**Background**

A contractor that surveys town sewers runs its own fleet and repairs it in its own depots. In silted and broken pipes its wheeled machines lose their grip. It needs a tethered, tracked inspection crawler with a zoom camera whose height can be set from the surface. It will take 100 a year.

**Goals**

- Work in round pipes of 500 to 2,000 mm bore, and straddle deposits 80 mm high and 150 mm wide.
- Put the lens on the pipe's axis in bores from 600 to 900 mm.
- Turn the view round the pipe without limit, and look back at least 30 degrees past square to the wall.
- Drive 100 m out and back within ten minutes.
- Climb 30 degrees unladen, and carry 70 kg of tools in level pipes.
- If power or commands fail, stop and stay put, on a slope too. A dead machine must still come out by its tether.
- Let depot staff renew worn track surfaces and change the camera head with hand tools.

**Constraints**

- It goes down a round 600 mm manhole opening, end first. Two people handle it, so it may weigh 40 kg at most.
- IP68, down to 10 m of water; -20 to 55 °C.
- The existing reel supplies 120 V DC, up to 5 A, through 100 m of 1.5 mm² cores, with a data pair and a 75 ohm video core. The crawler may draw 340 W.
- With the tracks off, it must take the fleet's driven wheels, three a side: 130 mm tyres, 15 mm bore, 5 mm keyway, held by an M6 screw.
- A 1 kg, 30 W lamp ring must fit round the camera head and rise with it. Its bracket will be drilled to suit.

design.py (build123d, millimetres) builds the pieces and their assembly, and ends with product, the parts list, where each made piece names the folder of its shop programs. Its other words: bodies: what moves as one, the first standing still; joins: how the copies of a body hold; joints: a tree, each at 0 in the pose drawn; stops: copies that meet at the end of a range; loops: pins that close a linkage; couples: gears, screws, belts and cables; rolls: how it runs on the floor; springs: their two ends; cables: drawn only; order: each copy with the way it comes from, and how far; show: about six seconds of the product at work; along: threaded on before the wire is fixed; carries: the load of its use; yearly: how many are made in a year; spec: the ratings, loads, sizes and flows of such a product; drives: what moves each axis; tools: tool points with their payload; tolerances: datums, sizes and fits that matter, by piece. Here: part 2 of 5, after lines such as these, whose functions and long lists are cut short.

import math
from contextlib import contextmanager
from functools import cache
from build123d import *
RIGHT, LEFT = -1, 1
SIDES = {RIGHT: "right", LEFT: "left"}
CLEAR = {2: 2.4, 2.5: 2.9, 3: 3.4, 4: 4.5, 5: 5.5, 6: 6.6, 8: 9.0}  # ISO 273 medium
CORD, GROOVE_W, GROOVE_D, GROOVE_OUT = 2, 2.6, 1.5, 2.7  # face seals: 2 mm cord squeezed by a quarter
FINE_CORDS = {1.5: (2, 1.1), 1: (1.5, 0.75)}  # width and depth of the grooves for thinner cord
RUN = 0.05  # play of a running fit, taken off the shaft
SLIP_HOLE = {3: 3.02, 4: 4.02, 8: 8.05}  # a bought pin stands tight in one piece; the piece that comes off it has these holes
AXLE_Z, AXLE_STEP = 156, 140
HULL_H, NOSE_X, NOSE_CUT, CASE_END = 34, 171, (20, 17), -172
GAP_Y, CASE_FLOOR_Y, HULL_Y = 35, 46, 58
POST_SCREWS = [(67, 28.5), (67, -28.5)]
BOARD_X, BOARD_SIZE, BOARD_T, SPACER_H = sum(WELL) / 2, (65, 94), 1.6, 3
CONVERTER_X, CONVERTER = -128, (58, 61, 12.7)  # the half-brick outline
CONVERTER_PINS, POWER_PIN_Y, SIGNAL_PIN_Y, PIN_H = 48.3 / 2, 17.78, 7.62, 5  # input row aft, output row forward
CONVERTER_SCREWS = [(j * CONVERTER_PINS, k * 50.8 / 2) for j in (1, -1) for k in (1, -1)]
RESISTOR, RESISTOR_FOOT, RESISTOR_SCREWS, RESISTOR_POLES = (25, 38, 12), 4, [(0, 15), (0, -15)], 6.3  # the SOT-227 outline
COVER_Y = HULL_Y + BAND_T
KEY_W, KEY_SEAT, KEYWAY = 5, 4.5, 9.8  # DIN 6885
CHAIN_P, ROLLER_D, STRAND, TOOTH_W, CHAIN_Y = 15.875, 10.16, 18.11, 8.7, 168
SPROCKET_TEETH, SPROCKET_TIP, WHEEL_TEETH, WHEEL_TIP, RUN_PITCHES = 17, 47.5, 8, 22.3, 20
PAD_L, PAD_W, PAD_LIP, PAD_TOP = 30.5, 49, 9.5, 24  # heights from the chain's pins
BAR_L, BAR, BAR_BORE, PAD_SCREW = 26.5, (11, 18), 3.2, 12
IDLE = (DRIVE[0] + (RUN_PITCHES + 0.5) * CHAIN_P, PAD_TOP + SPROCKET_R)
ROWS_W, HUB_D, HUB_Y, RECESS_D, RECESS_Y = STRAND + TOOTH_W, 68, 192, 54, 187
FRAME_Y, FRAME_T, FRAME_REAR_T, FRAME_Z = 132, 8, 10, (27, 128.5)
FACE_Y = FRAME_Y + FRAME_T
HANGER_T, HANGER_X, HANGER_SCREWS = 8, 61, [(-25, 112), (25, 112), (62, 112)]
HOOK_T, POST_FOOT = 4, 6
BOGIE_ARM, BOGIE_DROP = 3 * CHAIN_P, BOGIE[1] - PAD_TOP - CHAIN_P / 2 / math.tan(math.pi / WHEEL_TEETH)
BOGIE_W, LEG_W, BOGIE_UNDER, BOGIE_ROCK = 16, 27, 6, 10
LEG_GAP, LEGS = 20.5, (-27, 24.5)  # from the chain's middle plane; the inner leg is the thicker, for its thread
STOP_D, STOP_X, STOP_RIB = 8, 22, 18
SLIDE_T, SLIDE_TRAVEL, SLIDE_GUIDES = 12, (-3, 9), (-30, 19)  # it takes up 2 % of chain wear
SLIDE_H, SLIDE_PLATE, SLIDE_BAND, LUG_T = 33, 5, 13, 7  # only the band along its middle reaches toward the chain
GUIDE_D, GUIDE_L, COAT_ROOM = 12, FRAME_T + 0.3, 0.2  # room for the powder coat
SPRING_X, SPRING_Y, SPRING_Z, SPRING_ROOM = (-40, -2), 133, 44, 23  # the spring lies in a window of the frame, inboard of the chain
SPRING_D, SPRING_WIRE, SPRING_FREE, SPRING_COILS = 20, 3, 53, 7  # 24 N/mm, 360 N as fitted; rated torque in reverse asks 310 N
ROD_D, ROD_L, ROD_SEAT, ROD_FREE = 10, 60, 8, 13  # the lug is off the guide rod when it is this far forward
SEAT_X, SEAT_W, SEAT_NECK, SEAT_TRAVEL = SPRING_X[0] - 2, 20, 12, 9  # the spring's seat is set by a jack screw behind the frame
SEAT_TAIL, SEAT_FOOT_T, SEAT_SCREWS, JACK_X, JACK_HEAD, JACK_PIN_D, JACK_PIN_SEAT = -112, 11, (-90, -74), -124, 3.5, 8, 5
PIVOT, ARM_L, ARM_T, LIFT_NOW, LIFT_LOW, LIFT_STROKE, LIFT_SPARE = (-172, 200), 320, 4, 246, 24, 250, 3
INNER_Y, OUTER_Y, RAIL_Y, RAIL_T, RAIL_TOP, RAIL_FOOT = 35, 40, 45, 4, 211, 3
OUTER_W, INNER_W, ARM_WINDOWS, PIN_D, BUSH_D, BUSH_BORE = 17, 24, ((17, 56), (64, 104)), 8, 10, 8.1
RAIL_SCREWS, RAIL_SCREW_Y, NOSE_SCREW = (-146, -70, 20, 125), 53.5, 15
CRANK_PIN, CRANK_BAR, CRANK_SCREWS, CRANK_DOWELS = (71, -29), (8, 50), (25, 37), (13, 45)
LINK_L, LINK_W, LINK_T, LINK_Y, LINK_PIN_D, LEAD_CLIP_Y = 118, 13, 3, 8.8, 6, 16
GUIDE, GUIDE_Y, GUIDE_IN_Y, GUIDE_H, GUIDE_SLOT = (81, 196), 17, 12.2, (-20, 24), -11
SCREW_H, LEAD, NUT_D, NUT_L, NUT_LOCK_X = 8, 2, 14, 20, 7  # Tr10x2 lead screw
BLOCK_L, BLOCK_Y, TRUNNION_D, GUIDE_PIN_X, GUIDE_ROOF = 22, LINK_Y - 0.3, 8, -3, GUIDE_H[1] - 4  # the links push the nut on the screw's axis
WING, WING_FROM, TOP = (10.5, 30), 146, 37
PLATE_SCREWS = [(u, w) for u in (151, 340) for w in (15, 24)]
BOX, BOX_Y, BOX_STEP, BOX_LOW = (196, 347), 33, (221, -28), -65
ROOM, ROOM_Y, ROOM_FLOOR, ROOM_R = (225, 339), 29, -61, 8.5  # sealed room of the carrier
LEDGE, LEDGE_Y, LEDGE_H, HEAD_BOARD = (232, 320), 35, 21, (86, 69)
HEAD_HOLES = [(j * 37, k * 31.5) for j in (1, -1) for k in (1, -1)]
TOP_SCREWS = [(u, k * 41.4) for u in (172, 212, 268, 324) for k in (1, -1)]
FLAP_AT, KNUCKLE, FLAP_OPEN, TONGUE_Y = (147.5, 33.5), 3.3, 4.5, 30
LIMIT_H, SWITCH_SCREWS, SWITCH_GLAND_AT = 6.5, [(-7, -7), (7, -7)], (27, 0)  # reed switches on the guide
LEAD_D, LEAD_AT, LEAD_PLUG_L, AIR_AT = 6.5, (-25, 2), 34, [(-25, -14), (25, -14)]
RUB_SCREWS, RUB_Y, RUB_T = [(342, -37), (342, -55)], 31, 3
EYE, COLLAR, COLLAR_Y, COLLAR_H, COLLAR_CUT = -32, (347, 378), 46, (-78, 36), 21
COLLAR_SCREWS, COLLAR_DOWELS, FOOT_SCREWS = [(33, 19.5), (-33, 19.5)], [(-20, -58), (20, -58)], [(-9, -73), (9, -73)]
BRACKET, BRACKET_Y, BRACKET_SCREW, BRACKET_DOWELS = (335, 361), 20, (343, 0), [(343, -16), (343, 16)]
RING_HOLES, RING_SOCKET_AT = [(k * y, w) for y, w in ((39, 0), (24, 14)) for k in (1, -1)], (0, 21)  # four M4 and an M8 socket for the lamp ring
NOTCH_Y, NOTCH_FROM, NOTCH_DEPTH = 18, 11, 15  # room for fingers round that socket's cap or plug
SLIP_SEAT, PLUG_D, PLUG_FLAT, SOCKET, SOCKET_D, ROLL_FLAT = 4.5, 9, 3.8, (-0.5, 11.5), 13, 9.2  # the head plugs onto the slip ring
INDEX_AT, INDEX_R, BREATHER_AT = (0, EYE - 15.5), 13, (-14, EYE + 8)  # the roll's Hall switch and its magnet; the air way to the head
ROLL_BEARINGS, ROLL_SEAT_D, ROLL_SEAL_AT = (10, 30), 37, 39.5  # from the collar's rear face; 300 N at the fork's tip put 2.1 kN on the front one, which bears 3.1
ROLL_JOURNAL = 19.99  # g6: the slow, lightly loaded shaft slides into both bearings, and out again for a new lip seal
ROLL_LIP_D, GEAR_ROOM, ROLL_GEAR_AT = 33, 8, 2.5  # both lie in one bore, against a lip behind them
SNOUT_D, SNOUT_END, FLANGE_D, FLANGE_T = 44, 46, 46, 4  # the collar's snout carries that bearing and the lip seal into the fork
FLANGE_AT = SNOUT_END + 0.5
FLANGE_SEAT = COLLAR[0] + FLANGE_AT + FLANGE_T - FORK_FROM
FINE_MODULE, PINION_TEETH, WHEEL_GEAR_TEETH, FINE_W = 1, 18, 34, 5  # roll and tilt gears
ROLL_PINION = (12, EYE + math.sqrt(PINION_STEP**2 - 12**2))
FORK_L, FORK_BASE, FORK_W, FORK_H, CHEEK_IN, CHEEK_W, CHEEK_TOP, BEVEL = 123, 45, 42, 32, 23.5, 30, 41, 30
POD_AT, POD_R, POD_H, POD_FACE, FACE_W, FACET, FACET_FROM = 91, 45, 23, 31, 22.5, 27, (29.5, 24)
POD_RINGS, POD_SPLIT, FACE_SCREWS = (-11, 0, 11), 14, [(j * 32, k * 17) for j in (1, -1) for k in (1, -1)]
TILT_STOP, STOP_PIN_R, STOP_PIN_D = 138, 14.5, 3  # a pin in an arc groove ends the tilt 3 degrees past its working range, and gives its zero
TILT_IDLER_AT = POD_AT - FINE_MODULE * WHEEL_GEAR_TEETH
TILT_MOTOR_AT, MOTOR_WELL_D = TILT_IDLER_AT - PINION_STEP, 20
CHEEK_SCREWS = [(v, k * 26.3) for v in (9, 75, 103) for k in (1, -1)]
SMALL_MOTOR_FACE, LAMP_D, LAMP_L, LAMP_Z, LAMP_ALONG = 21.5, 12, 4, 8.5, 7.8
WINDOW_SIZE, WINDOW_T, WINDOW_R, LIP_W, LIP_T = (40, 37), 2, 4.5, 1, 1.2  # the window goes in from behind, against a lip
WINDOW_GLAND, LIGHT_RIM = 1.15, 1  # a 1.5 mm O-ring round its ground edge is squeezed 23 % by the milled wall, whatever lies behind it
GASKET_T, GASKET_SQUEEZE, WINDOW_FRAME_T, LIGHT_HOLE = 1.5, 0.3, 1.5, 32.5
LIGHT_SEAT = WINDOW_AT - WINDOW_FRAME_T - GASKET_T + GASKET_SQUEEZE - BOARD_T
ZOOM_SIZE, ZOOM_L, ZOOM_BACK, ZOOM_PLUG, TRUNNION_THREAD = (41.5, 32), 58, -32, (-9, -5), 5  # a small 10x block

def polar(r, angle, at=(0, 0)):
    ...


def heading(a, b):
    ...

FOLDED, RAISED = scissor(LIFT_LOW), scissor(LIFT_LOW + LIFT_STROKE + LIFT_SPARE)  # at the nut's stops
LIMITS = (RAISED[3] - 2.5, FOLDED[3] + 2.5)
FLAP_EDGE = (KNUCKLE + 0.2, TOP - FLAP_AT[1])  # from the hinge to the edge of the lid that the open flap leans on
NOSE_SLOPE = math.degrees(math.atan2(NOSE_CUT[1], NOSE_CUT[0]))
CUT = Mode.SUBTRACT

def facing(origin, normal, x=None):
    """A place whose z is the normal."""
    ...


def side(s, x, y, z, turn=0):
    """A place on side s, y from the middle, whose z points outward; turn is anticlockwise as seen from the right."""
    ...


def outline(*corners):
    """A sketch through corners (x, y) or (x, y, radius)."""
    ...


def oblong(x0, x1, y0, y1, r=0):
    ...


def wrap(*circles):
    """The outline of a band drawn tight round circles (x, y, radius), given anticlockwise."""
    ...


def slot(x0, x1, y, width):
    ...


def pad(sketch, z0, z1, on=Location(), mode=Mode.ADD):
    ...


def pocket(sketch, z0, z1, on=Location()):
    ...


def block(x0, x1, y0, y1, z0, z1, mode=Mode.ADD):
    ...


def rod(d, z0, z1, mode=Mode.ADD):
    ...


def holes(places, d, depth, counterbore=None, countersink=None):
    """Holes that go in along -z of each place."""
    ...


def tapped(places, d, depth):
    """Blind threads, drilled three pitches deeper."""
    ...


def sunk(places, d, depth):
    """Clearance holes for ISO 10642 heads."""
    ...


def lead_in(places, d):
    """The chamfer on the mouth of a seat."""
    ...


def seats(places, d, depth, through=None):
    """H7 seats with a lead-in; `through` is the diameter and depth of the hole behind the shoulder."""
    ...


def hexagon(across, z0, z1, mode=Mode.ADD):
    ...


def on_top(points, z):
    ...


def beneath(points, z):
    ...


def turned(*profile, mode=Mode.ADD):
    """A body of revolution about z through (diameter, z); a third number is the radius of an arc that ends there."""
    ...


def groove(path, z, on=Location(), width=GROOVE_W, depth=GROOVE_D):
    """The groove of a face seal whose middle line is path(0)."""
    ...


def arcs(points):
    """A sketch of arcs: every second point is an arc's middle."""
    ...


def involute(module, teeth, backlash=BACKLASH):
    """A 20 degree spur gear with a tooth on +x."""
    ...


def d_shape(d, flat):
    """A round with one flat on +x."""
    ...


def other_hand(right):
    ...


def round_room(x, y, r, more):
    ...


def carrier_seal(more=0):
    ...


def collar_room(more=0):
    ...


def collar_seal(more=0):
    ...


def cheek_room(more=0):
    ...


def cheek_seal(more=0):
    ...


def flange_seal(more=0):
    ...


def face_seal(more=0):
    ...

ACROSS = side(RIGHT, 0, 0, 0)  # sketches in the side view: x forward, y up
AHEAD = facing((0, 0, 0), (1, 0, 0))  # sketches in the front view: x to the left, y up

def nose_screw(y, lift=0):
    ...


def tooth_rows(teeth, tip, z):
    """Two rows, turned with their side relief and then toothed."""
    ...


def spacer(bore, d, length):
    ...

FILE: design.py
@cache
def make_right_slide():
    """Carries the idler's stub; its lug reaches in through the frame, where the tension spring pushes on it."""
    rear, z, y = SPRING_X[1] - IDLE[0], SPRING_Z - IDLE[1], SPRING_Y - FACE_Y
    with BuildPart() as part:
        pad(outline((rear, -SLIDE_H), (30, -SLIDE_H, 29), (30, SLIDE_H, 29), (rear, SLIDE_H, 2)), 0, SLIDE_T)
        for k in (1, -1):
            block(rear, 30, k * SLIDE_BAND, k * SLIDE_H, SLIDE_PLATE, SLIDE_T, CUT)
        block(rear, rear + LUG_T, -SLIDE_H, z + SPRING_D / 2, y - SPRING_D / 2 - 1, 0)
        holes([facing((rear, z, y), (-1, 0, 0))], ROD_D + 1, LUG_T)
        holes([Pos(0, 0, SLIDE_T)], 10, SLIDE_T)  # M10x1
        holes(on_top([(x, 0) for x in SLIDE_GUIDES], SLIDE_T), 6, SLIDE_T)  # M6
    return part.part


def make_left_slide():
    return other_hand(make_right_slide())


@cache
def make_slide_guide():
    """Runs in a slot of the frame; its flange keeps the slide on."""
    with BuildPart() as part:
        turned((CLEAR[6], 0), (GUIDE_D - 0.6, 0), (GUIDE_D, 0.3), (GUIDE_D, GUIDE_L), (20, GUIDE_L), (20, GUIDE_L + 2.5), (19, GUIDE_L + 3), (CLEAR[6], GUIDE_L + 3))
    return part.part


@cache
def make_spring_seat():
    """Its head stands in the frame's window; its slotted foot is jacked along and then clamped. In plan: x forward, y outward."""
    back, neck, ends = FRAME_Y - SEAT_FOOT_T, SEAT_X - SEAT_NECK, (SEAT_SCREWS[0] - SEAT_TRAVEL, SEAT_SCREWS[1] + SEAT_TRAVEL)
    with BuildPart() as part:
        pad(outline((SEAT_TAIL, back, 1), (SEAT_X, back, 1), (SEAT_X, FACE_Y), (neck, FACE_Y, 1), (neck, FRAME_Y, 2.7), (SEAT_TAIL, FRAME_Y)), -SEAT_W / 2, SEAT_W / 2)
        pocket(slot(*ends, 0, CLEAR[5]), -SEAT_FOOT_T, 0, facing((0, back, 0), (0, -1, 0)))
        holes([facing((SEAT_X, SPRING_Y, 0), (1, 0, 0))], ROD_D, ROD_SEAT)
        holes([facing((SEAT_TAIL, FRAME_Y - SEAT_FOOT_T / 2, 0), (-1, 0, 0))], 5, ends[0] - SEAT_TAIL)  # M5 jack screw
    return part.part


@cache
def make_tension_spring():
    return spacer(SPRING_D - 2 * SPRING_WIRE, SPRING_D, SPRING_X[1] - SPRING_X[0])


@cache
def make_bogie():
    """A rocking beam with a fork at each end; z = 0 is the chain's middle plane."""
    end, web = BOGIE_ARM + LEG_W / 2, (-8, -1)
    with BuildSketch() as beam:
        add(outline((-end, web[0]), (-end, web[1]), (-34, 9), (34, 9), (end, web[1]), (end, web[0]), (end - LEG_W, web[0]), (end - LEG_W, -BOGIE_UNDER), (LEG_W - end, -BOGIE_UNDER), (LEG_W - end, web[0])))
        Circle(13)
        fillet([v for v in beam.vertices() if 5 < abs(v.X) < 13], 3.5)
    with BuildPart() as part:
        pad(beam.sketch, -BOGIE_W / 2, BOGIE_W / 2)
        for k in (1, -1):
            x = k * BOGIE_ARM
            pad(oblong(x - LEG_W / 2, x + LEG_W / 2, -BOGIE_DROP, web[1]), *LEGS)
            with Locations((x, -BOGIE_DROP)):
                rod(LEG_W, *LEGS)
            block(x - LEG_W / 2, x + LEG_W / 2, -BOGIE_DROP - LEG_W, web[0], -LEG_GAP, LEG_GAP, CUT)
            pad(outline((k * STOP_RIB, -BOGIE_UNDER), (x, -BOGIE_UNDER), (x, web[1]), (k * (STOP_RIB + 12), 6), (k * STOP_RIB, 6)), LEGS[0], 0)  # meets the stop pin close to the frame
        seats([Pos(0, 0, BOGIE_W / 2)], 14, BOGIE_W)
        holes(on_top([(k * BOGIE_ARM, -BOGIE_DROP) for k in (1, -1)], LEGS[1]), 6, LEGS[1] - LEGS[0], counterbore=(8, LEGS[1] - LEG_GAP))  # M6 in the inner leg
    return part.part


@cache
def make_bogie_post():
    """z = 0 is the frame's face."""
    shoulder = CHAIN_Y - BOGIE_W / 2 - FACE_Y - 0.1
    end, d = shoulder + BOGIE_W + 0.2, 12 - RUN
    with BuildPart() as part:
        turned((0, -7.5), (15, -7.5), (15.98, -7), (15.98, 0), (32, 0), (32, 9), (31, 9.5), (22, 9.5), (22, shoulder), (d, shoulder), (d, end - 0.5), (d - 1, end), (0, end))
        tapped([Pos(0, 0, end)], 5, 11)
        tapped([facing((0, 0, -7.5), (0, 0, -1))], 6, 14)
    return part.part


@cache
def make_bogie_wheel():
    """Duplex, 8 teeth, on two bronze bushes; an O-ring at each end keeps the grease in."""
    half = LEG_GAP - 0.3
    with BuildPart() as part:
        turned((0, -half), (20, -half), (21, 0.5 - half), (21, half - 0.5), (20, half), (0, half))
        tooth_rows(WHEEL_TEETH, WHEEL_TIP, -ROWS_W / 2)
        seats([Pos(0, 0, half), *beneath([(0, 0)], -half)], 10, 2 * half)
    return part.part


@cache
def make_right_hanger():
    """Hangs the front of the track frame on its post."""
    hub = (HANGER_X, AXLE_Z)
    with BuildSketch() as panel:
        add(outline((-62, 133), (44, 133), (52, 173), (29, 176)))
        with Locations(hub):
            Circle(20, mode=CUT)
        fillet(panel.vertices(), 2.2)
    with BuildPart() as part:
        pad(outline((-92, 123.5), (-45, 123.5, 4.5), (-45, 102, 4), (93, 102, 4), (93, 127, 6), (83, 145, 10), (81, 162, 12), (68, 176, 12), (29, 182, 5), (-92, 126.5)), 0, HANGER_T)
        pocket(panel.sketch, HANGER_T - 1.5, HANGER_T)
        seats(beneath([hub], 0), 16, HANGER_T)
        holes(on_top(HANGER_SCREWS, HANGER_T), CLEAR[5], HANGER_T)
        holes(on_top([polar(17, a, hub) for a in (145, 165, 185)], HANGER_T), 2.5, 3)
    return part.part


def make_left_hanger():
    return other_hand(make_right_hanger())


@cache
def make_hanger_post():
    """Stands on the gear cover over the hook's leg."""
    length = FRAME_Y - HANGER_T - COVER_Y - HOOK_T
    (x, z), _ = POST_SCREWS
    with BuildPart() as part:
        pad(wrap((x - HANGER_X, -z, 5.5), (0, 0, 14), (x - HANGER_X, z, 5.5), (0, 0, 14)), 0, POST_FOOT)
        rod(24, POST_FOOT, length)
        rod(16 - RUN, length, length + HANGER_T - 0.5)
        chamfer(part.edges().sort_by(Axis.Z)[-1], 0.3)
        holes(on_top([(x - HANGER_X, z) for x, z in POST_SCREWS], POST_FOOT), CLEAR[5], POST_FOOT)
        tapped([Pos(0, 0, length + HANGER_T - 0.5)], 6, 14)
    return part.part


@cache
def make_post_cap():
    """Clamps the hanger, and the bogie post from behind, under a countersunk M6 screw."""
    with BuildPart() as part:
        turned((CLEAR[6], 0), (27, 0), (27, 3.7), (25.4, 4.5), (13.44, 4.5), (CLEAR[6], 4.5 - 3.42))
    return part.part


PAD_HOLES = [(0, PAD_SCREW), (0, -PAD_SCREW)]


def pad_places(height):
    return [facing((x, height, z), (0, 1, 0)) for x, z in PAD_HOLES]


@cache
def make_pad_bar():
    """A length of extrusion; x along the chain, y outward from its pins."""
    with BuildPart() as part:
        pad(oblong(-BAR_L / 2, BAR_L / 2, *BAR), -PAD_W / 2, PAD_W / 2)
        holes(on_top([(k * CHAIN_P / 2, sum(BAR) / 2) for k in (1, -1)], PAD_W / 2), BAR_BORE, PAD_W)
        holes(pad_places(BAR[1]), CLEAR[3], BAR[1] - BAR[0])
    return part.part


@cache
def make_pad():
    """Rubber, moulded round the bar."""
    with BuildPart() as part:
        pad(outline((-PAD_L / 2, PAD_LIP), (PAD_L / 2, PAD_LIP), (PAD_L / 2, PAD_TOP, 1.5), (-PAD_L / 2, PAD_TOP, 1.5)), -PAD_W / 2, PAD_W / 2)
        pocket(oblong(-BAR_L / 2, BAR_L / 2, *BAR), -PAD_W / 2, PAD_W / 2)
        block(-PAD_L / 2, PAD_L / 2, PAD_LIP, BAR[0], -19.5, 19.5, CUT)  # room for the chain's tabs
        holes(pad_places(PAD_TOP), 6.5, PAD_TOP - BAR[1])
    return part.part


# ---------------------------------------------------------------- lift
@cache
def make_right_rail():
    """In the side view about the middle axle, z outward. Its foot follows the gear case over the nose."""
    top, pivot, corner = RAIL_TOP - AXLE_Z, PIVOT[1] - AXLE_Z, (NOSE_X - NOSE_CUT[0], HULL_H)
    toe = polar(NOSE_SCREW + 6, -NOSE_SLOPE, corner)
    toe_top, knee = polar(RAIL_FOOT, 90 - NOSE_SLOPE, toe), (corner[0] + RAIL_FOOT * math.tan(math.radians(NOSE_SLOPE / 2)), HULL_H + RAIL_FOOT)
    with BuildPart() as part:
        pad(outline((PIVOT[0] - 9, HULL_H, 8), (*corner, 6), toe, toe_top, (*polar(-7, -NOSE_SLOPE, toe_top), 2.5), (NOSE_X + 3, pivot, 8), (NOSE_X, top, 6), (PIVOT[0] - 9, top, 9)), 0, RAIL_T)
        pad(outline((PIVOT[0] + 12, HULL_H), (*corner, 6), toe, toe_top, (*knee, 9), (PIVOT[0] + 12, HULL_H + RAIL_FOOT)), RAIL_T, HULL_Y - RAIL_Y)
        pocket(slot(PIVOT[0] + RAISED[1] - 1, PIVOT[0] + FOLDED[1] + 1, pivot, PIN_D + 0.1), 0, RAIL_T)
        holes(on_top([(PIVOT[0], pivot), (-31, pivot)], RAIL_T), BUSH_D, RAIL_T)
        holes([Pos(-118, pivot, RAIL_T)], 3.4, RAIL_T)
        holes([Pos(-146, pivot + 1, RAIL_T)], 3.4, RAIL_T, counterbore=(15, 0.5))
        sunk([facing((x, HULL_H + RAIL_FOOT, RAIL_SCREW_Y - RAIL_Y), (0, 1, 0)) for x in RAIL_SCREWS], 3, RAIL_FOOT)
        holes([ACROSS.inverse() * nose_screw(RAIL_Y - RAIL_SCREW_Y, RAIL_FOOT)], CLEAR[3], RAIL_FOOT)
    return part.part


def make_left_rail():
    return other_hand(make_right_rail())


@cache
def make_hook():
    """The lowering rope goes under its beak and into the notch."""
    with BuildPart() as part:
        pad(outline((59, 120, 6), (75, 120, 6), (75, 178, 10), (89, 200, 10), (119, 215, 10), (134, 213, 3), (137, 218, 3), (168, 216, 6), (159, 241, 30), (133, 257, 30), (107, 254, 20), (70, 231, 3), (81, 225, 3), (104, 237, 8), (118, 236, 2),
                    (118, 247, 4.5), (128, 247, 4.5), (128, 229, 3), (44, 200, 1.5), (52, 194, 4), (59, 178, 10)), 0, HOOK_T)
        pocket(outline((137, 225, 2), (159, 225, 2), (152, 238, 15), (137, 248, 2)), 0, HOOK_T)
        pocket(outline((58, 198.5, 2), (67, 190, 2), (74, 190, 2), (84, 207, 2)), 0, HOOK_T)
        holes(on_top([(x, AXLE_Z + z) for x, z in POST_SCREWS], HOOK_T), CLEAR[5], HOOK_T)
    return part.part


@cache
def make_outer_arm():
    with BuildPart() as part:
        pad(slot(0, ARM_L, 0, OUTER_W), 0, ARM_T)
        holes(on_top([(0, 0), (ARM_L / 2, 0)], ARM_T), PIN_D, ARM_T)
        holes(on_top([(ARM_L, 0)], ARM_T), BUSH_D, ARM_T)
    return part.part


@cache
def make_inner_arm():
    end, waist = (0, 0, 9), INNER_W / 2
    with BuildPart() as part:
        pad(wrap(end, (42, 0, waist), (ARM_L - 42, 0, waist), (ARM_L, 0, 9), (ARM_L - 42, 0, waist), (42, 0, waist)), 0, ARM_T)
        for a, b in ARM_WINDOWS:
            pocket(oblong(ARM_L / 2 + a, ARM_L / 2 + b, -5.5, 5.5, 3), 0, ARM_T)
            pocket(oblong(ARM_L / 2 - b, ARM_L / 2 - a, -5.5, 5.5, 3), 0, ARM_T)
        holes(on_top([(0, 0), (ARM_L / 2, 0), (ARM_L, 0)], ARM_T), BUSH_D, ARM_T)
        holes(on_top([(x, 0) for x in CRANK_SCREWS], ARM_T), CLEAR[4], ARM_T)
        holes(on_top([(x, 0) for x in CRANK_DOWELS], ARM_T), 5, ARM_T)
    return part.part


def flanged_bush(flange):
    """Its flange is shut in between two plates. The bore closes by 0.05 as it is pressed in."""
    with BuildPart() as part:
        turned((BUSH_BORE, -ARM_T), (BUSH_D - 0.5, -ARM_T), (BUSH_D + 0.05, 0.4 - ARM_T), (BUSH_D + 0.05, 0), (14, 0), (14, flange), (BUSH_BORE, flange))
    return part.part


@cache
def make_pivot_bush():
    return flanged_bush(RAIL_Y - OUTER_Y - ARM_T - 0.1)


@cache
def make_spacer_bush():
    return flanged_bush(RAIL_Y - INNER_Y - ARM_T - 0.1)


def cross_shaft(*end):
    """A shaft with the same end, given outward from the middle, on both sides, and an M4 thread in each."""
    with BuildPart() as part:
        turned((0, -end[-1][1]), *[(d, -z) for d, z in end[::-1]], *end, (0, end[-1][1]))
        tapped([facing((0, 0, k * end[-1][1]), (0, 0, k)) for k in (1, -1)], 4, 9)
    return part.part


@cache
def make_lower_shaft():
    """Pressed into both outer arms; it turns in the rails."""
    d, end = PIN_D - RUN, RAIL_Y + RAIL_T + 0.2
    return cross_shaft((12, OUTER_Y), (PIN_D + 0.03, OUTER_Y), (PIN_D + 0.03, OUTER_Y + ARM_T - 0.3), (d, OUTER_Y + ARM_T), (d, end - 0.3), (d - 0.6, end))


@cache
def make_upper_shaft():
    """Clamped between the side plates; the inner arms turn on it."""
    d, end = PIN_D - RUN, RAIL_Y + RAIL_T - 0.2
    return cross_shaft((12, INNER_Y - 0.1), (d, INNER_Y - 0.1), (d, RAIL_Y), (6.98, RAIL_Y), (6.98, end - 0.3), (6.4, end))


def clipped_pin(head, grip):
    """A pin whose groove takes a DIN 6799 size 6 clip at `grip` under z = 0."""
    d, end = PIN_D - RUN, 2.5
    with BuildPart() as part:
        turned((0, -grip - end), (d - 0.6, -grip - end), (d, 0.3 - grip - end), (d, -grip - 0.8), (6, -grip - 0.8), (6, -grip), (d, -grip), *head)
    return part.part


LOW_HEAD = [(11, 0), (11, 0.2), (8, 0.6), (0, 0.6)]  # its cone slides past what sways against it


@cache
def make_lower_slider_pin():
    """Put in from the inside, where the carrier passes its head; a washer runs on the rail."""
    return clipped_pin([(PIN_D - RUN, 0), *LOW_HEAD], RAIL_Y + RAIL_T - INNER_Y + 1.2)


@cache
def make_upper_slider_pin():
    return clipped_pin([(PIN_D - RUN, 0), (13, 0), (13, 2), (11.5, 3), (0, 3)], RAIL_Y + RAIL_T - OUTER_Y + 0.2)


@cache
def make_centre_pin():
    """Pressed into the outer arm; its low head passes inside rail and side plate."""
    return clipped_pin([(PIN_D - RUN, -ARM_T), (PIN_D + 0.03, 0.3 - ARM_T), (PIN_D + 0.03, 0), *LOW_HEAD], OUTER_Y + ARM_T - INNER_Y + 0.1)


@cache
def make_lift_crank():
    """Joins the inner arms, and turns them by two dowels a side; the links pull and push on its lever."""
    a, b = CRANK_BAR
    with BuildSketch() as lever:
        add(outline((a, 6, 2), (a, -6, 2), (CRANK_SCREWS[0] + 4, -6, 4.5), (CRANK_PIN[0] - 5, CRANK_PIN[1] - 6.5), (CRANK_PIN[0] + 5, CRANK_PIN[1] + 6.5), (b, -5, 4.5), (b, 6, 2)))
        with Locations(CRANK_PIN):
            Circle(math.hypot(5, 6.5))
    with BuildPart() as part:
        pad(oblong(a, b, -6, 6, 2), -INNER_Y, INNER_Y)
        pad(lever.sketch, -BLOCK_Y, BLOCK_Y)
        holes([Pos(*CRANK_PIN, BLOCK_Y)], 8, 2 * BLOCK_Y)
        tapped([facing((x, 0, k * INNER_Y), (0, 0, k)) for x in CRANK_SCREWS for k in (1, -1)], 4, 9.5)
        holes([facing((x, 0, k * INNER_Y), (0, 0, k)) for x in CRANK_DOWELS for k in (1, -1)], 5, 9)
        tapped([facing((b, 0, LEAD_CLIP_Y), (1, 0, 0))], 3, 6)
    return part.part


@cache
def make_lift_link():
    """One on each side of the crank's lever and the nut block."""
    with BuildPart() as part:
        pad(slot(0, LINK_L, 0, LINK_W), 0, LINK_T)
        holes([Pos(0, 0, LINK_T)], LINK_PIN_D, LINK_T)
        holes([Pos(LINK_L, 0, LINK_T)], TRUNNION_D, LINK_T)
    return part.part


@cache
def make_nut_block():
    """Slides under the guide's roof, and pushes the nut by its shoulder. Its trunnions, the origin, cross the screw's axis."""
    half, top, (x, z) = BLOCK_L / 2, GUIDE_ROOF - SCREW_H - RUN, (GUIDE_PIN_X, GUIDE_SLOT - SCREW_H)
    with BuildPart() as part:
        pad(outline((-half, top, 1), (-half, z - 6, 5), (x + 6, z - 6, 5), (x + 6, -10, 2.2), (half, -10, 1), (half, top, 1)), -BLOCK_Y, BLOCK_Y, ACROSS)
        with Locations(ACROSS):
            rod(TRUNNION_D - RUN, 0.2 - GUIDE_IN_Y, GUIDE_IN_Y - 0.2)
        holes([side(RIGHT, x, BLOCK_Y, z)], LINK_PIN_D, 2 * BLOCK_Y)
        holes([facing((half, 0, 0), (1, 0, 0))], 11, BLOCK_L, counterbore=(NUT_D, NUT_L))
        holes(beneath([(NUT_LOCK_X, 0)], -10), 3, 4)  # M3 set screw on the nut
        holes([side(LEFT, 0, GUIDE_IN_Y - 0.2, 0)], 4.1, 2)  # magnet for the limit switches
    return part.part


END_SCREWS = [(k * (GUIDE_Y + GUIDE_IN_Y) / 2, SCREW_H + 9) for k in (1, -1)]


@cache
def make_lift_guide():
    """A channel under the platform, with slots for the nut block's pin, whose ends are the lift's stops."""
    with BuildPart() as part:
        block(*GUIDE, -GUIDE_Y, GUIDE_Y, *GUIDE_H)
        block(WING_FROM, GUIDE[1], -RAIL_Y, RAIL_Y, *WING)
        block(*GUIDE, -GUIDE_IN_Y, GUIDE_IN_Y, GUIDE_H[0], GUIDE_ROOF, CUT)
        pocket(slot(RAISED[3] + GUIDE_PIN_X + 0.25, FOLDED[3] + GUIDE_PIN_X - 0.25, GUIDE_SLOT, LINK_PIN_D + 0.5), -GUIDE_Y, GUIDE_Y, ACROSS)
        tapped([side(s, u, RAIL_Y, w) for s in SIDES for u, w in PLATE_SCREWS[:2]], 4, 7)
        tapped(on_top(TOP_SCREWS[:2], WING[1]), 2.5, 7)
        tapped([facing((GUIDE[0], y, w), (-1, 0, 0)) for y, w in END_SCREWS], 2.5, 7)
        holes([side(LEFT, u + x, GUIDE_Y, LIMIT_H + w) for u in LIMITS for x, w in SWITCH_SCREWS], 2.5, GUIDE_Y - GUIDE_IN_Y)  # M2.5
    return part.part


@cache
def make_screw_bearing():
    """A bronze plate on the guide's end, for the lead screw's tail; the links pass beside its stem."""
    y, top = GUIDE_Y + 1, GUIDE_H[1] - SCREW_H
    with BuildPart() as part:
        pad(outline((-7, -7, 6), (7, -7, 6), (7, 5, 4.2), (y, 5, 2), (y, top, 2), (-y, top, 2), (-y, 5, 2), (-7, 5, 4.2)), 0, 4)
        holes([Pos(0, 0, 4)], 6, 4)
        holes(on_top([(y, w - SCREW_H) for y, w in END_SCREWS], 4), CLEAR[2.5], 4)
    return part.part


@cache
def make_side_plate():
    with BuildPart() as part:
        pad(outline((-10, -11.5, 8), (BOX[1] - 1, -11.5, 6), (BOX[1] - 1, 34, 3), (333, 34, 6), (312, 17, 10), (181, 17, 10), (156, 35, 4), (150, 35, 2), (144, 26, 2), (119, 26), (46, 11.5), (-10, 11.5, 8)), 0, RAIL_T)
        pocket(slot(RAISED[1] - 1, FOLDED[1] + 1, 0, PIN_D + 0.3), 0, RAIL_T)
        pocket(outline((66, -4, 2.5), (100, -4, 2), (100, 14, 2), (66, 6, 2.5)), 0, RAIL_T)
        pocket(outline((105, -4, 2), (145, -4, 3), (145, 18, 3), (119, 18, 10), (105, 15, 2)), 0, RAIL_T)
        holes([Pos(0, 0, RAIL_T)], 7, RAIL_T)
        holes(on_top(PLATE_SCREWS, RAIL_T), CLEAR[4], RAIL_T)
        holes(on_top([(13, 0), (17.5, 4.5), (17.5, -4.5), (32, 0), (51, 0)], RAIL_T), 3, RAIL_T)
    return part.part


@cache
def make_tail_flap():
    """Covers the lead and the guide. Drawn shut, about its hinge."""
    u, w = FLAP_AT
    shape = [(-6, 11.5, 5), (46, 11.5), (119, 26), (u - 4.2, 26), (u - 4.2, w + KNUCKLE), (-6, w + KNUCKLE, 1.5), (-6, 30, 6.5), (-11, 21, 7)]
    with BuildPart() as part:
        pad(outline(*[(c[0] - u, c[1] - w, *c[2:]) for c in shape]), -RAIL_Y - RAIL_T, RAIL_Y + RAIL_T, ACROSS)
        pad(slot(-8, 0, 0, 2 * KNUCKLE), 0.3 - TONGUE_Y, TONGUE_Y - 0.3, ACROSS)
        pocket(oblong(-u - 20, -8, -RAIL_Y, RAIL_Y, 6.5), -30, KNUCKLE - 3)
        block(-16, -4.2, -RAIL_Y, RAIL_Y, -30, -KNUCKLE, CUT)
        holes([side(s, 0, TONGUE_Y - 0.3, 0) for s in SIDES], 3, 10)
        holes([side(s, 2 - u, RAIL_Y + RAIL_T, 22 - w) for s in SIDES], 3, RAIL_T)
    return part.part


SLIP_SCREWS = [(k * 9, EYE) for k in (1, -1)]
LIFT_MOTOR_SCREWS = [polar(8.5, a, (0, SCREW_H)) for a in (90, 210, 330)]
SMALL_MOTOR_SCREWS = [(5.5, 0), (-5.5, 0)]


def front(points, u):
    return [facing((u, y, w), (1, 0, 0)) for y, w in points]


def rear(points, u):
    return [facing((u, y, w), (-1, 0, 0)) for y, w in points]

@cache
def make_carrier():
    """The sealed box under the platform: lift motor, roll motor, slip ring and head board."""
    with BuildPart() as part:
        pad(outline((BOX[0], BOX_STEP[1]), BOX_STEP, (BOX_STEP[0], BOX_LOW, 2), (BOX[1], BOX_LOW), (BOX[1], WING[0]), (BOX[0], WING[0])), -BOX_Y, BOX_Y, ACROSS)
        block(*BOX, -RAIL_Y, RAIL_Y, *WING)
        pocket(round_room(ROOM, ROOM_Y, ROOM_R, 0), ROOM_FLOOR, WING[1])
        pocket(oblong(*LEDGE, -LEDGE_Y, LEDGE_Y, 4.5), LEDGE_H, WING[1])
        groove(carrier_seal, WING[1])
        for s in SIDES:
            pocket(oblong(BOX[1] - 12, BOX[1] + 10, *sorted((-s * BOX_STEP[1], -s * (BOX_LOW - 10))), 3), RUB_Y, BOX_Y, side(s, 0, 0, 0))
        tapped([side(s, u, RUB_Y, w) for s in SIDES for u, w in RUB_SCREWS], 3, 6)
        tapped(on_top(TOP_SCREWS[2:], WING[1]), 2.5, 7)
        tapped(on_top([(sum(LEDGE) / 2 + x, y) for x, y in HEAD_HOLES], LEDGE_H), 2.5, 5.5)
        tapped([side(s, u, RAIL_Y, w) for s in SIDES for u, w in PLATE_SCREWS[2:]], 4, 7.3)
        seats(rear([(0, SCREW_H)], BOX[0]), 26, 15, (22.5, ROOM[0] - BOX[0] - 4))  # lip seal and 6000 bearing
        holes(rear([(0, SCREW_H)], BOX[0]), 10, ROOM[0] - BOX[0])
        holes(rear(LIFT_MOTOR_SCREWS, ROOM[0] - 4), CLEAR[2.5], 4)
        holes(rear([LEAD_AT], BOX[0]), 11, 13, counterbore=(12, 9))  # M12x1
        holes(rear([LEAD_AT], BOX[0]), 7, ROOM[0] - BOX[0] + ROOM_R)
        holes(rear([SWITCH_GLAND_AT], BOX[0]), 5, ROOM[0] - BOX[0] + ROOM_R, counterbore=(6, 7))  # M6
        holes(rear(AIR_AT, BOX[0]), 4.2, ROOM[0] - BOX[0] + ROOM_R, counterbore=(5, 7))  # M5
        holes(front([(0, EYE)], BOX[1]), 13.5, BOX[1] - ROOM[1], counterbore=(25, SLIP_SEAT))  # the slip ring floats here
        holes(front([INDEX_AT], BOX[1]), 4.1, BOX[1] - ROOM[1])
        holes(front([BREATHER_AT], BOX[1]), 3.4, BOX[1] - ROOM[1])
        holes(front([RING_SOCKET_AT], BOX[1]), 8, BOX[1] - ROOM[1])  # M8x1
        holes(front(SLIP_SCREWS, BOX[1] - SLIP_SEAT), 2, BOX[1] - ROOM[1] - SLIP_SEAT)  # M2
        holes(front([ROLL_PINION], BOX[1]), 7, BOX[1] - ROOM[1], counterbore=(16, 3.5))
        holes(front([(ROLL_PINION[0] + x, ROLL_PINION[1] + y) for x, y in SMALL_MOTOR_SCREWS], BOX[1] - 3.5), CLEAR[2], 4.5)
        tapped(front(COLLAR_SCREWS, BOX[1]), 4, 10)
        holes(front(COLLAR_DOWELS, BOX[1]), SLIP_HOLE[3], 4.5)
        holes(beneath(BRACKET_DOWELS, BOX_LOW), 3, 4.5)
        tapped(beneath([BRACKET_SCREW], BOX_LOW), 4, 8)
    return part.part


@cache
def make_carrier_lid():
    """The platform's top; its two ears hinge the tail flap."""
    u, w = FLAP_AT
    with BuildPart() as part:
        pad(outline((u - 3.5, WING[1], 3.4), (BOX[1], WING[1]), (BOX[1], TOP), (u - 3.5, TOP, 3.4)), -RAIL_Y, RAIL_Y, ACROSS)
        pocket(oblong(u - 8, u + FLAP_EDGE[0], -TONGUE_Y, TONGUE_Y), WING[1], TOP)
        for k in (1, -1):
            pocket(slot(u - 8, u + FLAP_EDGE[0], k * (TONGUE_Y - 1.5), 3), WING[1], TOP)  # corner reliefs
        pocket(oblong(ROOM[0] + 2, ROOM[1] - 2, -LEDGE_Y + 1, LEDGE_Y - 1, 6.5), WING[1], TOP - 2.5)
        holes(on_top(TOP_SCREWS, TOP), CLEAR[2.5], TOP - WING[1], counterbore=(5, 3))
        holes([side(s, u, RAIL_Y, w) for s in SIDES], 3, RAIL_Y - TONGUE_Y)
    return part.part


@cache
def make_rubbing_plate():
    """Stands 1 mm proud, and takes the rub where the folded carrier lies between the gear cases."""
    with BuildPart() as part:
        pad(oblong(-6.5, 5, -17, 17, 3), 0, RUB_T)
        sunk(on_top([(0, k * (RUB_SCREWS[0][1] - RUB_SCREWS[1][1]) / 2) for k in (1, -1)], RUB_T), 3, RUB_T)
    return part.part


@cache
def make_head_board():
    with BuildPart() as part:
        pad(oblong(-HEAD_BOARD[0] / 2, HEAD_BOARD[0] / 2, -HEAD_BOARD[1] / 2, HEAD_BOARD[1] / 2, 4), 0, BOARD_T)
        holes(on_top(HEAD_HOLES, BOARD_T), 2.7, BOARD_T)
    return part.part


# ---------------------------------------------------------------- camera head
@cache
def make_collar():
    """Holds the roll shaft in two 6904 bearings behind a lip seal; z runs forward from the carrier."""
    t, (low, high), y, c = COLLAR[1] - COLLAR[0], COLLAR_H, COLLAR_Y, COLLAR_CUT
    with BuildPart() as part:
        pad(outline((c - y, low, 3), (y - c, low, 3), (y, low + c, 3), (y, high - c, 3), (y - c, high, 3), (c - y, high, 3), (-y, high - c, 3), (-y, low + c, 3)), 0, t)
        pocket(outline((high, t - 8), (high, t), (high - 14, t)), -y, y, facing((0, 0, 0), (1, 0, 0)))
        pocket(oblong(-NOTCH_Y, NOTCH_Y, NOTCH_FROM, high + 10, 8.5), t - NOTCH_DEPTH, t)
        with Locations((0, EYE)):
            rod(SNOUT_D, t, SNOUT_END)
        pocket(collar_room(), 0, GEAR_ROOM)
        groove(collar_seal, GROOVE_D)
        seats([Pos(0, EYE, SNOUT_END)], ROLL_SEAT_D, SNOUT_END - ROLL_BEARINGS[0], (ROLL_LIP_D, SNOUT_END))
        holes(on_top(COLLAR_SCREWS, t), CLEAR[4], t, counterbore=(8, 10))
        holes(beneath(COLLAR_DOWELS, 0), 3, 4.5)
        tapped(on_top(RING_HOLES, t), 4, 9)
        holes(beneath([RING_SOCKET_AT], 0), 12, t)
        tapped(beneath(FOOT_SCREWS, 0), 4, 10)
        for k in (1, -1):
            for step in (-21, -5.5, 10, 25.5):  # grip notches
                pocket(slot(10, 19, -k * (EYE + step), 3.5), y - 2, y, facing((0, 0, 0), (k, 0, 0), (0, 0, 1)))
    return part.part


@cache
def make_collar_bracket():
    """Dowelled under the carrier; two screws through it draw the collar's foot onto its seal."""
    (a, b), face, under = BRACKET, BOX[1], COLLAR_H[0] - 0.3
    with BuildPart() as part:
        pad(outline((a, -86, 2), (face - 2, -86, 5.5), (face, -89), (b, -89, 3), (b, under), (face, under), (face, BOX_LOW), (a, BOX_LOW)), -BRACKET_Y, BRACKET_Y, ACROSS)
        holes(beneath([BRACKET_SCREW], -89), CLEAR[4], BOX_LOW + 89, counterbore=(7.5, 10))
        holes(on_top(BRACKET_DOWELS, BOX_LOW), SLIP_HOLE[3], 4.5)
        holes(rear(FOOT_SCREWS, a), CLEAR[4], face - a, counterbore=(8, 4.5))
    return part.part


FLANGE_SCREWS = [polar(17.5, a) for a in (45, 135, 225, 315)]


@cache
def make_roll_shaft():
    """Hollow, for the head's socket and leads; z = 0 is the collar's rear face."""
    shoulder, d, end = ROLL_BEARINGS[1] + 9, FLANGE_D - RUN, FLANGE_AT + FLANGE_T
    with BuildPart() as part:
        turned((SOCKET_D, SOCKET[0]), (19.4, SOCKET[0]), (ROLL_JOURNAL, -0.2), (ROLL_JOURNAL, 1.2), (19, 1.2), (19, 2.5), (ROLL_JOURNAL, 2.5), (ROLL_JOURNAL, shoulder), (21.4, shoulder), (22, shoulder + 0.8), (22, FLANGE_AT),
               (d, FLANGE_AT), (d, end - 0.5), (d - 1, end), (9, end), (9, SOCKET[1]), (SOCKET_D, SOCKET[1]))
        block(ROLL_FLAT, 11, -10, 10, SOCKET[0], ROLL_BEARINGS[0], CUT)  # drives the roll gear
        groove(flange_seal, end, Location(), *FINE_CORDS[1.5])
        sunk(beneath(FLANGE_SCREWS, FLANGE_AT), 3, FLANGE_T)
    return part.part


@cache
def make_roll_spacer():
    """Stands between the outer rings of the roll bearings."""
    return spacer(ROLL_LIP_D, ROLL_SEAT_D - RUN, ROLL_BEARINGS[1] - ROLL_BEARINGS[0] - 9)


@cache
def make_roll_gear():
    hub = ROLL_BEARINGS[0] - ROLL_GEAR_AT
    with BuildPart() as part:
        pad(involute(FINE_MODULE, WHEEL_GEAR_TEETH), 0, FINE_W)
        rod(23.5, FINE_W, hub)
        pocket(d_shape(20.03, ROLL_FLAT + 0.03), 0, hub)
        holes(beneath([(0, -INDEX_R)], 0), 3.1, 2)  # index magnet
    return part.part


def fine_gear(teeth, bore):
    with BuildPart() as part:
        pad(involute(FINE_MODULE, teeth), 0, FINE_W)
        pocket(bore, 0, FINE_W)
    return part.part


@cache
def make_pinion():
    return fine_gear(PINION_TEETH, d_shape(4, 1.5))


@cache
def make_tilt_idler():
    return fine_gear(WHEEL_GEAR_TEETH, Circle(4.05 / 2, mode=Mode.PRIVATE))


@cache
def make_tilt_gear():
    return fine_gear(WHEEL_GEAR_TEETH, d_shape(10, 4.2))


def cheek_corners():
    return [(0, -CHEEK_W), (FORK_L - 14, -CHEEK_W), (FORK_L, -16), (FORK_L, 16), (FORK_L - 14, CHEEK_W), (0, CHEEK_W)]


@cache
def make_fork():
    """The rolling housing: a stepped base that holds the tilt motor, and two cheeks."""
    w, h = FORK_W, FORK_H
    with BuildPart() as part:
        flank = [(CHEEK_W, -h), (CHEEK_W, -CHEEK_IN), (w - 7, -CHEEK_IN), (w, -15), (w, 15), (w - 7, CHEEK_IN), (CHEEK_W, CHEEK_IN), (CHEEK_W, h)]
        pad(outline(*flank, *[(-y, -z) for y, z in flank]), 0, FORK_BASE, AHEAD)
        pad(outline(*cheek_corners()), -h, h)
        block(FORK_BASE, FORK_L, -w, w, -CHEEK_IN, CHEEK_IN, CUT)
        seats(rear([(0, 0)], 0), FLANGE_D, FLANGE_SEAT, (9, TILT_MOTOR_AT))
        tapped(rear(FLANGE_SCREWS, FLANGE_SEAT), 3, 7)
        for k in (1, -1):
            cheek = facing((0, 0, 0), (0, 0, k))
            groove(cheek_seal, h, cheek)
            seats([cheek * Pos(POD_AT, 0, h)], 21, 5, (12, h - CHEEK_IN))  # 6801 seat, and the reamed bore that the O-ring turns in
            holes([cheek * Pos(POD_AT, 0, h - 5)], 16.5, 0.4)
            lead_in([cheek * Pos(POD_AT, 0, h - 5.4)], 12)
            tapped([cheek * Pos(v, y, h) for v, y in CHEEK_SCREWS], 2.5, 5.2)
        holes(beneath([(TILT_MOTOR_AT, 0)], -h), MOTOR_WELL_D, h + SMALL_MOTOR_FACE)  # the leads pass beside the motor
        holes([Pos(TILT_MOTOR_AT, 0, h)], 7, h - SMALL_MOTOR_FACE, counterbore=(16, 6))
        holes(on_top([(TILT_MOTOR_AT + x, y) for x, y in SMALL_MOTOR_SCREWS], h - 6), CLEAR[2], 4.5)
        holes([Pos(TILT_IDLER_AT, 0, h)], 4, 5.5)
        holes([Pos(POD_AT - STOP_PIN_R, 0, h)], STOP_PIN_D, h - CHEEK_IN)
    return part.part


CHEEK_LAND, CHEEK_CORNER = 2, 5


@cache
def make_cheek_cover():
    t = CHEEK_TOP - FORK_H
    run = (t - CHEEK_LAND) / math.tan(math.radians(BEVEL))
    corners = cheek_corners()
    with BuildPart() as part:
        pad(outline((*corners[0], CHEEK_CORNER), *corners[1:-1], (*corners[-1], CHEEK_CORNER)), 0, t)
        for a, b in zip(corners, corners[1:]):
            edge = facing((*a, 0), (b[0] - a[0], b[1] - a[1], 0), (a[1] - b[1], b[0] - a[0], 0))
            pocket(outline((0, CHEEK_LAND), (run, t), (0, t)), -30, math.dist(a, b) + 30, edge)
        pocket(cheek_room(), 0, FINE_W + 0.8)
        pocket(oblong(FORK_L - 10, FORK_L + 10, -13, 13, 5.5), CHEEK_LAND, t)
        holes(on_top(CHEEK_SCREWS, t), CLEAR[2.5], t, counterbore=(5, t - 1.6))
    return part.part


def lamp_places():
    """On the two facets beside the window."""
    for k in (1, -1):
        x, y = polar(LAMP_ALONG, 90 + FACET, FACET_FROM)
        n = polar(1, FACET)
        for z in (LAMP_Z, -LAMP_Z):
            yield facing((x, k * y, z), (n[0], k * n[1], 0), (0, 0, 1))


ZOOM_SCREWS, ZOOM_SEAT, FACE_SCREW_SEAT = [(k * 15, 0) for k in (1, -1)], ZOOM_BACK - 4, POD_SPLIT - 24
BALL_FLAT = 2 * math.sqrt(POD_R**2 - POD_H**2) - 12


def window_shape(more=0):
    return round_room((-WINDOW_SIZE[0] / 2, WINDOW_SIZE[0] / 2), WINDOW_SIZE[1] / 2, WINDOW_R, more)


def window_seal():
    return window_shape(WINDOW_GLAND / 2)


def zoom_shape(more=0):
    return oblong(-ZOOM_SIZE[0] / 2 - more, ZOOM_SIZE[0] / 2 + more, -ZOOM_SIZE[1] / 2 - more, ZOOM_SIZE[1] / 2 + more, 6.5)


def ball():
    """The pod's outside, with two flat sides; it looks along +x and tilts about z."""
    rim = 2 * math.sqrt(POD_R**2 - (POD_H - 1) ** 2)
    with BuildPart(mode=Mode.PRIVATE) as part:
        turned((0, -POD_H), (BALL_FLAT, -POD_H), (BALL_FLAT, 1 - POD_H), (rim, 1 - POD_H), (rim, POD_H - 1, POD_R), (BALL_FLAT, POD_H - 1), (BALL_FLAT, POD_H), (0, POD_H))
    return part.part


@cache
def make_pod():
    """The ball behind its seam. It holds the zoom block; two bars reach into the face and back the light board."""
    half, play = ZOOM_SIZE[1] / 2 + 0.5, 0.25
    end = 180 - TILT_STOP + math.degrees(play / STOP_PIN_R)
    with BuildSketch() as stop_way:
        SlotArc(Edge.make_circle(STOP_PIN_R, start_angle=end, end_angle=-end), STOP_PIN_D + 2 * play)
    with BuildPart() as part:
        add(ball())
        for z in POD_RINGS:
            floor = 2 * math.sqrt(POD_R**2 - z**2) - 1.2
            turned((floor, z - 0.5), (2 * POD_R + 2, z - 0.5), (2 * POD_R + 2, z + 0.5), (floor, z + 0.5), mode=CUT)
        block(POD_SPLIT, POD_R, -POD_R, POD_R, -POD_H, POD_H, CUT)
        for k in (1, -1):
            block(POD_SPLIT, LIGHT_SEAT, -16, 16, k * half, k * (WINDOW_SIZE[1] / 2 + LIGHT_RIM))
        pocket(zoom_shape(0.5), ZOOM_BACK, LIGHT_SEAT, AHEAD)
        pocket(oblong(-27, 27, -half, half, 6.5), POD_SPLIT - 8, POD_SPLIT, AHEAD)  # room for the lamps' leads
        pocket(wrap((0, TRUNNION_THREAD + 6.5 - POD_H, 6.5), (0, -5, 6.5)), ZOOM_BACK - 4, LIGHT_SEAT, AHEAD)  # way for the leads to the block's plug
        holes([Pos(0, 0, POD_H)], 10, 2 * POD_H)  # M10x1 in both sides
        pocket(stop_way.sketch, POD_H - 2.3, POD_H)
        pocket(slot(-POD_R, 0, 0, 4), -POD_H, 1.5 - POD_H)  # the leads lie here while the pod slides into the fork
        holes(rear(ZOOM_SCREWS, -POD_R), CLEAR[3], POD_R + ZOOM_BACK, counterbore=(8, POD_R + ZOOM_SEAT))
        holes(rear(FACE_SCREWS, -POD_R), CLEAR[3], POD_R + POD_SPLIT, counterbore=(6, POD_R + FACE_SCREW_SEAT))
    return part.part


@cache
def make_pod_face():
    """The ball before its seam, with the window and the lamps."""
    far = polar(40, 90 + FACET, FACET_FROM)
    front_line = [(POD_FACE, FACE_W), (FACET_FROM[0], FACE_W), FACET_FROM, far, (POD_R + 10, far[1])]
    with BuildPart() as part:
        add(AHEAD.inverse() * ball())
        block(-POD_R, POD_R, -POD_H, POD_H, -POD_R, POD_SPLIT, CUT)
        pocket(outline(*front_line, *[(x, -y) for x, y in front_line[::-1]]), -POD_H, POD_H, AHEAD.inverse())
        pocket(window_shape(WINDOW_GLAND), POD_SPLIT, POD_FACE - LIP_T)
        pocket(window_shape(-LIP_W), POD_SPLIT, POD_FACE)
        groove(face_seal, -POD_SPLIT, Rot(180, 0, 0), *FINE_CORDS[1])
        tapped(beneath(FACE_SCREWS, POD_SPLIT), 3, 6.8)
        holes([AHEAD.inverse() * at for at in lamp_places()], 3, 16, counterbore=(LAMP_D, LAMP_L))
    return part.part


def window_rim(t):
    with BuildPart() as part:
        pad(window_shape(LIGHT_RIM) - window_shape(-LIP_W), 0, t)
    return part.part


@cache
def make_window_gasket():
    """A cushion between frame and light board, which takes up the scatter of their thicknesses."""
    return window_rim(GASKET_T)


@cache
def make_window_frame():
    """Backs the window and its O-ring, and keeps them off the LEDs."""
    return window_rim(WINDOW_FRAME_T)


JOURNAL_END, SPANNER_L, WIRE_BORE = FORK_H + 0.3 - POD_H, 3, 6


def trunnion(*end):
    """Screws into the pod's side (M10x1), and carries an O-ring and a 6801 bearing."""
    turned((0, -TRUNNION_THREAD), (9, -TRUNNION_THREAD), (10, 0.5 - TRUNNION_THREAD), (10, -1.5), (8.5, -1.5), (8.5, 0), (11.9, 0), (11.9, 1.2), (9.6, 1.2), (9.6, 3.2), (11.9, 3.2), (11.9, 3.6), (12, 4),
           (12, JOURNAL_END - 0.3), (11.4, JOURNAL_END), *end)


@cache
def make_gear_trunnion():
    end = JOURNAL_END + FINE_W
    with BuildPart() as part:
        trunnion((9.97, JOURNAL_END), (9.97, end - 0.4), (9.3, end), (0, end))
        block(4.17, 7, -6, 6, JOURNAL_END, end, CUT)
    return part.part


@cache
def make_wire_trunnion():
    """It is threaded over the pod's leads and their plugs, and tightened by the 8 mm flats on its end."""
    end = JOURNAL_END + SPANNER_L
    with BuildPart() as part:
        trunnion((10, JOURNAL_END), (10, end - 0.4), (9.2, end), (0, end))
        holes([Pos(0, 0, end)], WIRE_BORE, end + TRUNNION_THREAD)
        for k in (1, -1):
            block(k * 4, k * 7, -6, 6, JOURNAL_END, end, CUT)
    return part.part


@cache
def make_light_board():
    """Four LEDs round the lens."""
    with BuildPart() as part:
        pad(window_shape(LIGHT_RIM), 0, BOARD_T)
        holes([Pos(0, 0, BOARD_T)], LIGHT_HOLE, BOARD_T)
    return part.part


# ---------------------------------------------------------------- bought parts, modelled to their catalogue sizes
CAP_HEAD = {2: 3.8, 2.5: 4.5, 3: 5.5, 4: 7, 5: 8.5, 6: 10}
BUTTON_HEAD = {2.5: 4.7, 3: 5.7, 4: 7.6, 5: 9.5, 6: 10.5}
SCREW_KINDS = {"Cap screw": "ISO4762", "Button screw": "ISO7380", "Countersunk screw": "ISO10642", "Hex screw": "ISO4017", "Set screw": "ISO4026"}
BEARINGS = {"6000": (10, 26, 8, 15.1), "6002": (15, 32, 9, 20.4), "6801": (12, 21, 5, 14.9), "6802": (15, 24, 5, 17.9), "6902": (15, 28, 7, 19.2), "6904": (20, 37, 9, 25.6)}  # bore, outside, width, inner ring


@cache
def make_screw(kind, d, length):
    tip = [(0, -length), (0.77 * d, -length), (d, 0.12 * d - length)]
    with BuildPart() as part:
        if kind == "Cap screw":
            turned(*tip, (d, 0), (CAP_HEAD[d], 0), (CAP_HEAD[d], 0.9 * d), (0.91 * CAP_HEAD[d], d), (0, d))
            hexagon(0.8 * d, 0.45 * d, d, CUT)
        elif kind == "Button screw":
            turned(*tip, (d, 0), (BUTTON_HEAD[d], 0), (BUTTON_HEAD[d], 0.08 * d), (0.8 * d, 0.55 * d, 1.1 * d), (0, 0.55 * d))
            hexagon(0.63 * d, 0.15 * d, d, CUT)
        elif kind == "Countersunk screw":
            turned(*tip, (d, -0.62 * d), (2.24 * d, 0), (0, 0))
            hexagon(0.63 * d, -0.44 * d, 0, CUT)
        elif kind == "Hex screw":
            turned(*tip, (d, 0), (0, 0))
            hexagon(1.6 * d, 0, 0.7 * d)
        else:
            turned(*tip, (d, 0), (0, 0))
            hexagon(0.5 * d, -0.5 * d, 0, CUT)
    return part.part


@cache
def make_shoulder_screw():
    tip, shoulder = LEGS[0] - LEGS[1], -LEG_GAP - LEGS[1]
    with BuildPart() as part:
        turned((0, tip), (6, tip), (6, shoulder), (7.3, shoulder), (7.97, shoulder + 0.6), (7.97, 0), (13, 0), (13, 3), (12, 3.5), (0, 3.5))
        hexagon(4, 1, 3.5, CUT)
    return part.part


@cache
def make_float_screw():
    """Its shoulder is thinner than the slip ring's holes and longer than its flange is thick."""
    with BuildPart() as part:
        turned((0, -3), (2, -3), (2, 0), (3, 0), (3, 1.7), (5, 1.7), (5, 3.5), (0, 3.5))
        hexagon(1.5, 2.2, 3.5, CUT)
    return part.part


@cache
def make_grease_nipple():
    with BuildPart() as part:
        turned((0, -5.5), (6, -5.5), (6, 0), (4.8, 0), (4.8, 6), (6.5, 7.5), (4, 9.5), (0, 9.5))
        hexagon(7, 0, 3)
    return part.part


@cache
def make_drain_plug():
    with BuildPart() as part:
        turned((0, -6), (6, -6), (6, 0), (10, 0), (10, 3), (0, 3))
        hexagon(3, 0.5, 3, CUT)
    return part.part


@cache
def make_converter():
    """Its base plate is z = 0."""
    with BuildPart() as part:
        pad(oblong(-CONVERTER[0] / 2, CONVERTER[0] / 2, -CONVERTER[1] / 2, CONVERTER[1] / 2, 2), 0, CONVERTER[2])
        holes(beneath(CONVERTER_SCREWS, 0), 3, 8)
        with Locations(*[(CONVERTER_PINS, k * POWER_PIN_Y) for k in (1, -1)]):
            rod(2, CONVERTER[2], CONVERTER[2] + PIN_H)
        with Locations(*[(-CONVERTER_PINS, k * POWER_PIN_Y) for k in (1, -1)], *[(j * CONVERTER_PINS, k * SIGNAL_PIN_Y) for j in (1, -1) for k in (1, -1)], (CONVERTER_PINS, 0)):
            rod(1, CONVERTER[2], CONVERTER[2] + PIN_H)
    return part.part


@cache
def make_power_resistor():
    x, y = RESISTOR[0] / 2, RESISTOR[1] / 2
    with BuildPart() as part:
        pad(oblong(-x, x, -y, y, 3), 0, RESISTOR_FOOT)
        block(-x, x, -10, 10, RESISTOR_FOOT, RESISTOR[2])
        holes(on_top(RESISTOR_SCREWS, RESISTOR_FOOT), CLEAR[3], RESISTOR_FOOT)
    return part.part


@cache
def make_ring(bore, d, length):
    """Washers, bushes, spacers, spring pins and lip seals, at their fitted sizes."""
    return spacer(bore, d, length)


@cache
def make_nut(d, across, height):
    with BuildPart() as part:
        hexagon(across, 0, height)
        rod(d, 0, height, CUT)
    return part.part


@cache
def make_dowel(d, length):
    with BuildPart() as part:
        turned((0, 0), (0.9 * d, 0), (d, 0.1 * d), (d, length - 0.1 * d), (0.9 * d, length), (0, length))
    return part.part


@cache
def make_outer_ring(size):
    _, d, w, inner = BEARINGS[size]
    with BuildPart() as part:
        turned((inner + 0.4, 0.3), (0.86 * d, 0.3), (0.86 * d, 0), (d - 0.6, 0), (d, 0.3), (d, w - 0.3), (d - 0.6, w), (0.86 * d, w), (0.86 * d, w - 0.3), (inner + 0.4, w - 0.3))
    return part.part


@cache
def make_inner_ring(size):
    bore, _, w, inner = BEARINGS[size]
    with BuildPart() as part:
        turned((bore + 0.6, 0), (inner, 0), (inner, w), (bore + 0.6, w), (bore, w - 0.3), (bore, 0.3))
    return part.part


@cache
def make_clip(bore, d, t, mouth):
    """E-clips and circlips; the mouth is on -x."""
    with BuildPart() as part:
        turned((bore, 0), (d, 0), (d, t), (bore, t))
        block(-d, 0, -mouth / 2, mouth / 2, 0, t, CUT)
    return part.part


@cache
def make_o_ring(bore, cord):
    with BuildPart() as part:
        Torus((bore + cord) / 2, cord / 2)
    return part.part


@cache
def make_cord(path, cord=CORD):
    """A face seal that lies on z = 0."""
    line = Pos(0, 0, cord / 2) * path().face().outer_wire()
    with BuildPart() as part:
        with BuildSketch(Plane(line @ 0, z_dir=line % 0)):
            Circle(cord / 2)
        sweep(path=line)
    return part.part


@cache
def make_key(ends, square=True):
    """DIN 6885 AB, or A with two round ends; it lies along x on z = 0, from a round end."""
    length = abs(ends[1] - ends[0])
    with BuildPart() as part:
        pad(slot(KEY_W / 2, length - KEY_W / 2, 0, KEY_W), 0, KEY_W)
        if square:
            block(length - KEY_W / 2, length, -KEY_W / 2, KEY_W / 2, 0, KEY_W)
    return part.part


def link_plate(pitch, r, waist):
    return arcs([polar(r, 55, (-pitch / 2, 0)), (-pitch / 2 - r, 0), polar(r, -55, (-pitch / 2, 0)), (0, -waist), polar(r, -125, (pitch / 2, 0)), (pitch / 2 + r, 0), polar(r, 125, (pitch / 2, 0)), (0, waist)])


def links(pins):
    """The place of each link of a closed chain: x along it, y outward."""
    return [Pos((a[0] + b[0]) / 2, (a[1] + b[1]) / 2) * Rot(0, 0, heading(b, a)) for a, b in zip(pins, pins[1:] + pins[:1])]


def roller_chain(pins, outer, inner):
    with BuildPart() as part:
        add([at * (inner if k % 2 else outer) for k, at in enumerate(links(pins))], clean=False)
    return part.part


TOOTH_STEP = 360 / SPROCKET_TEETH
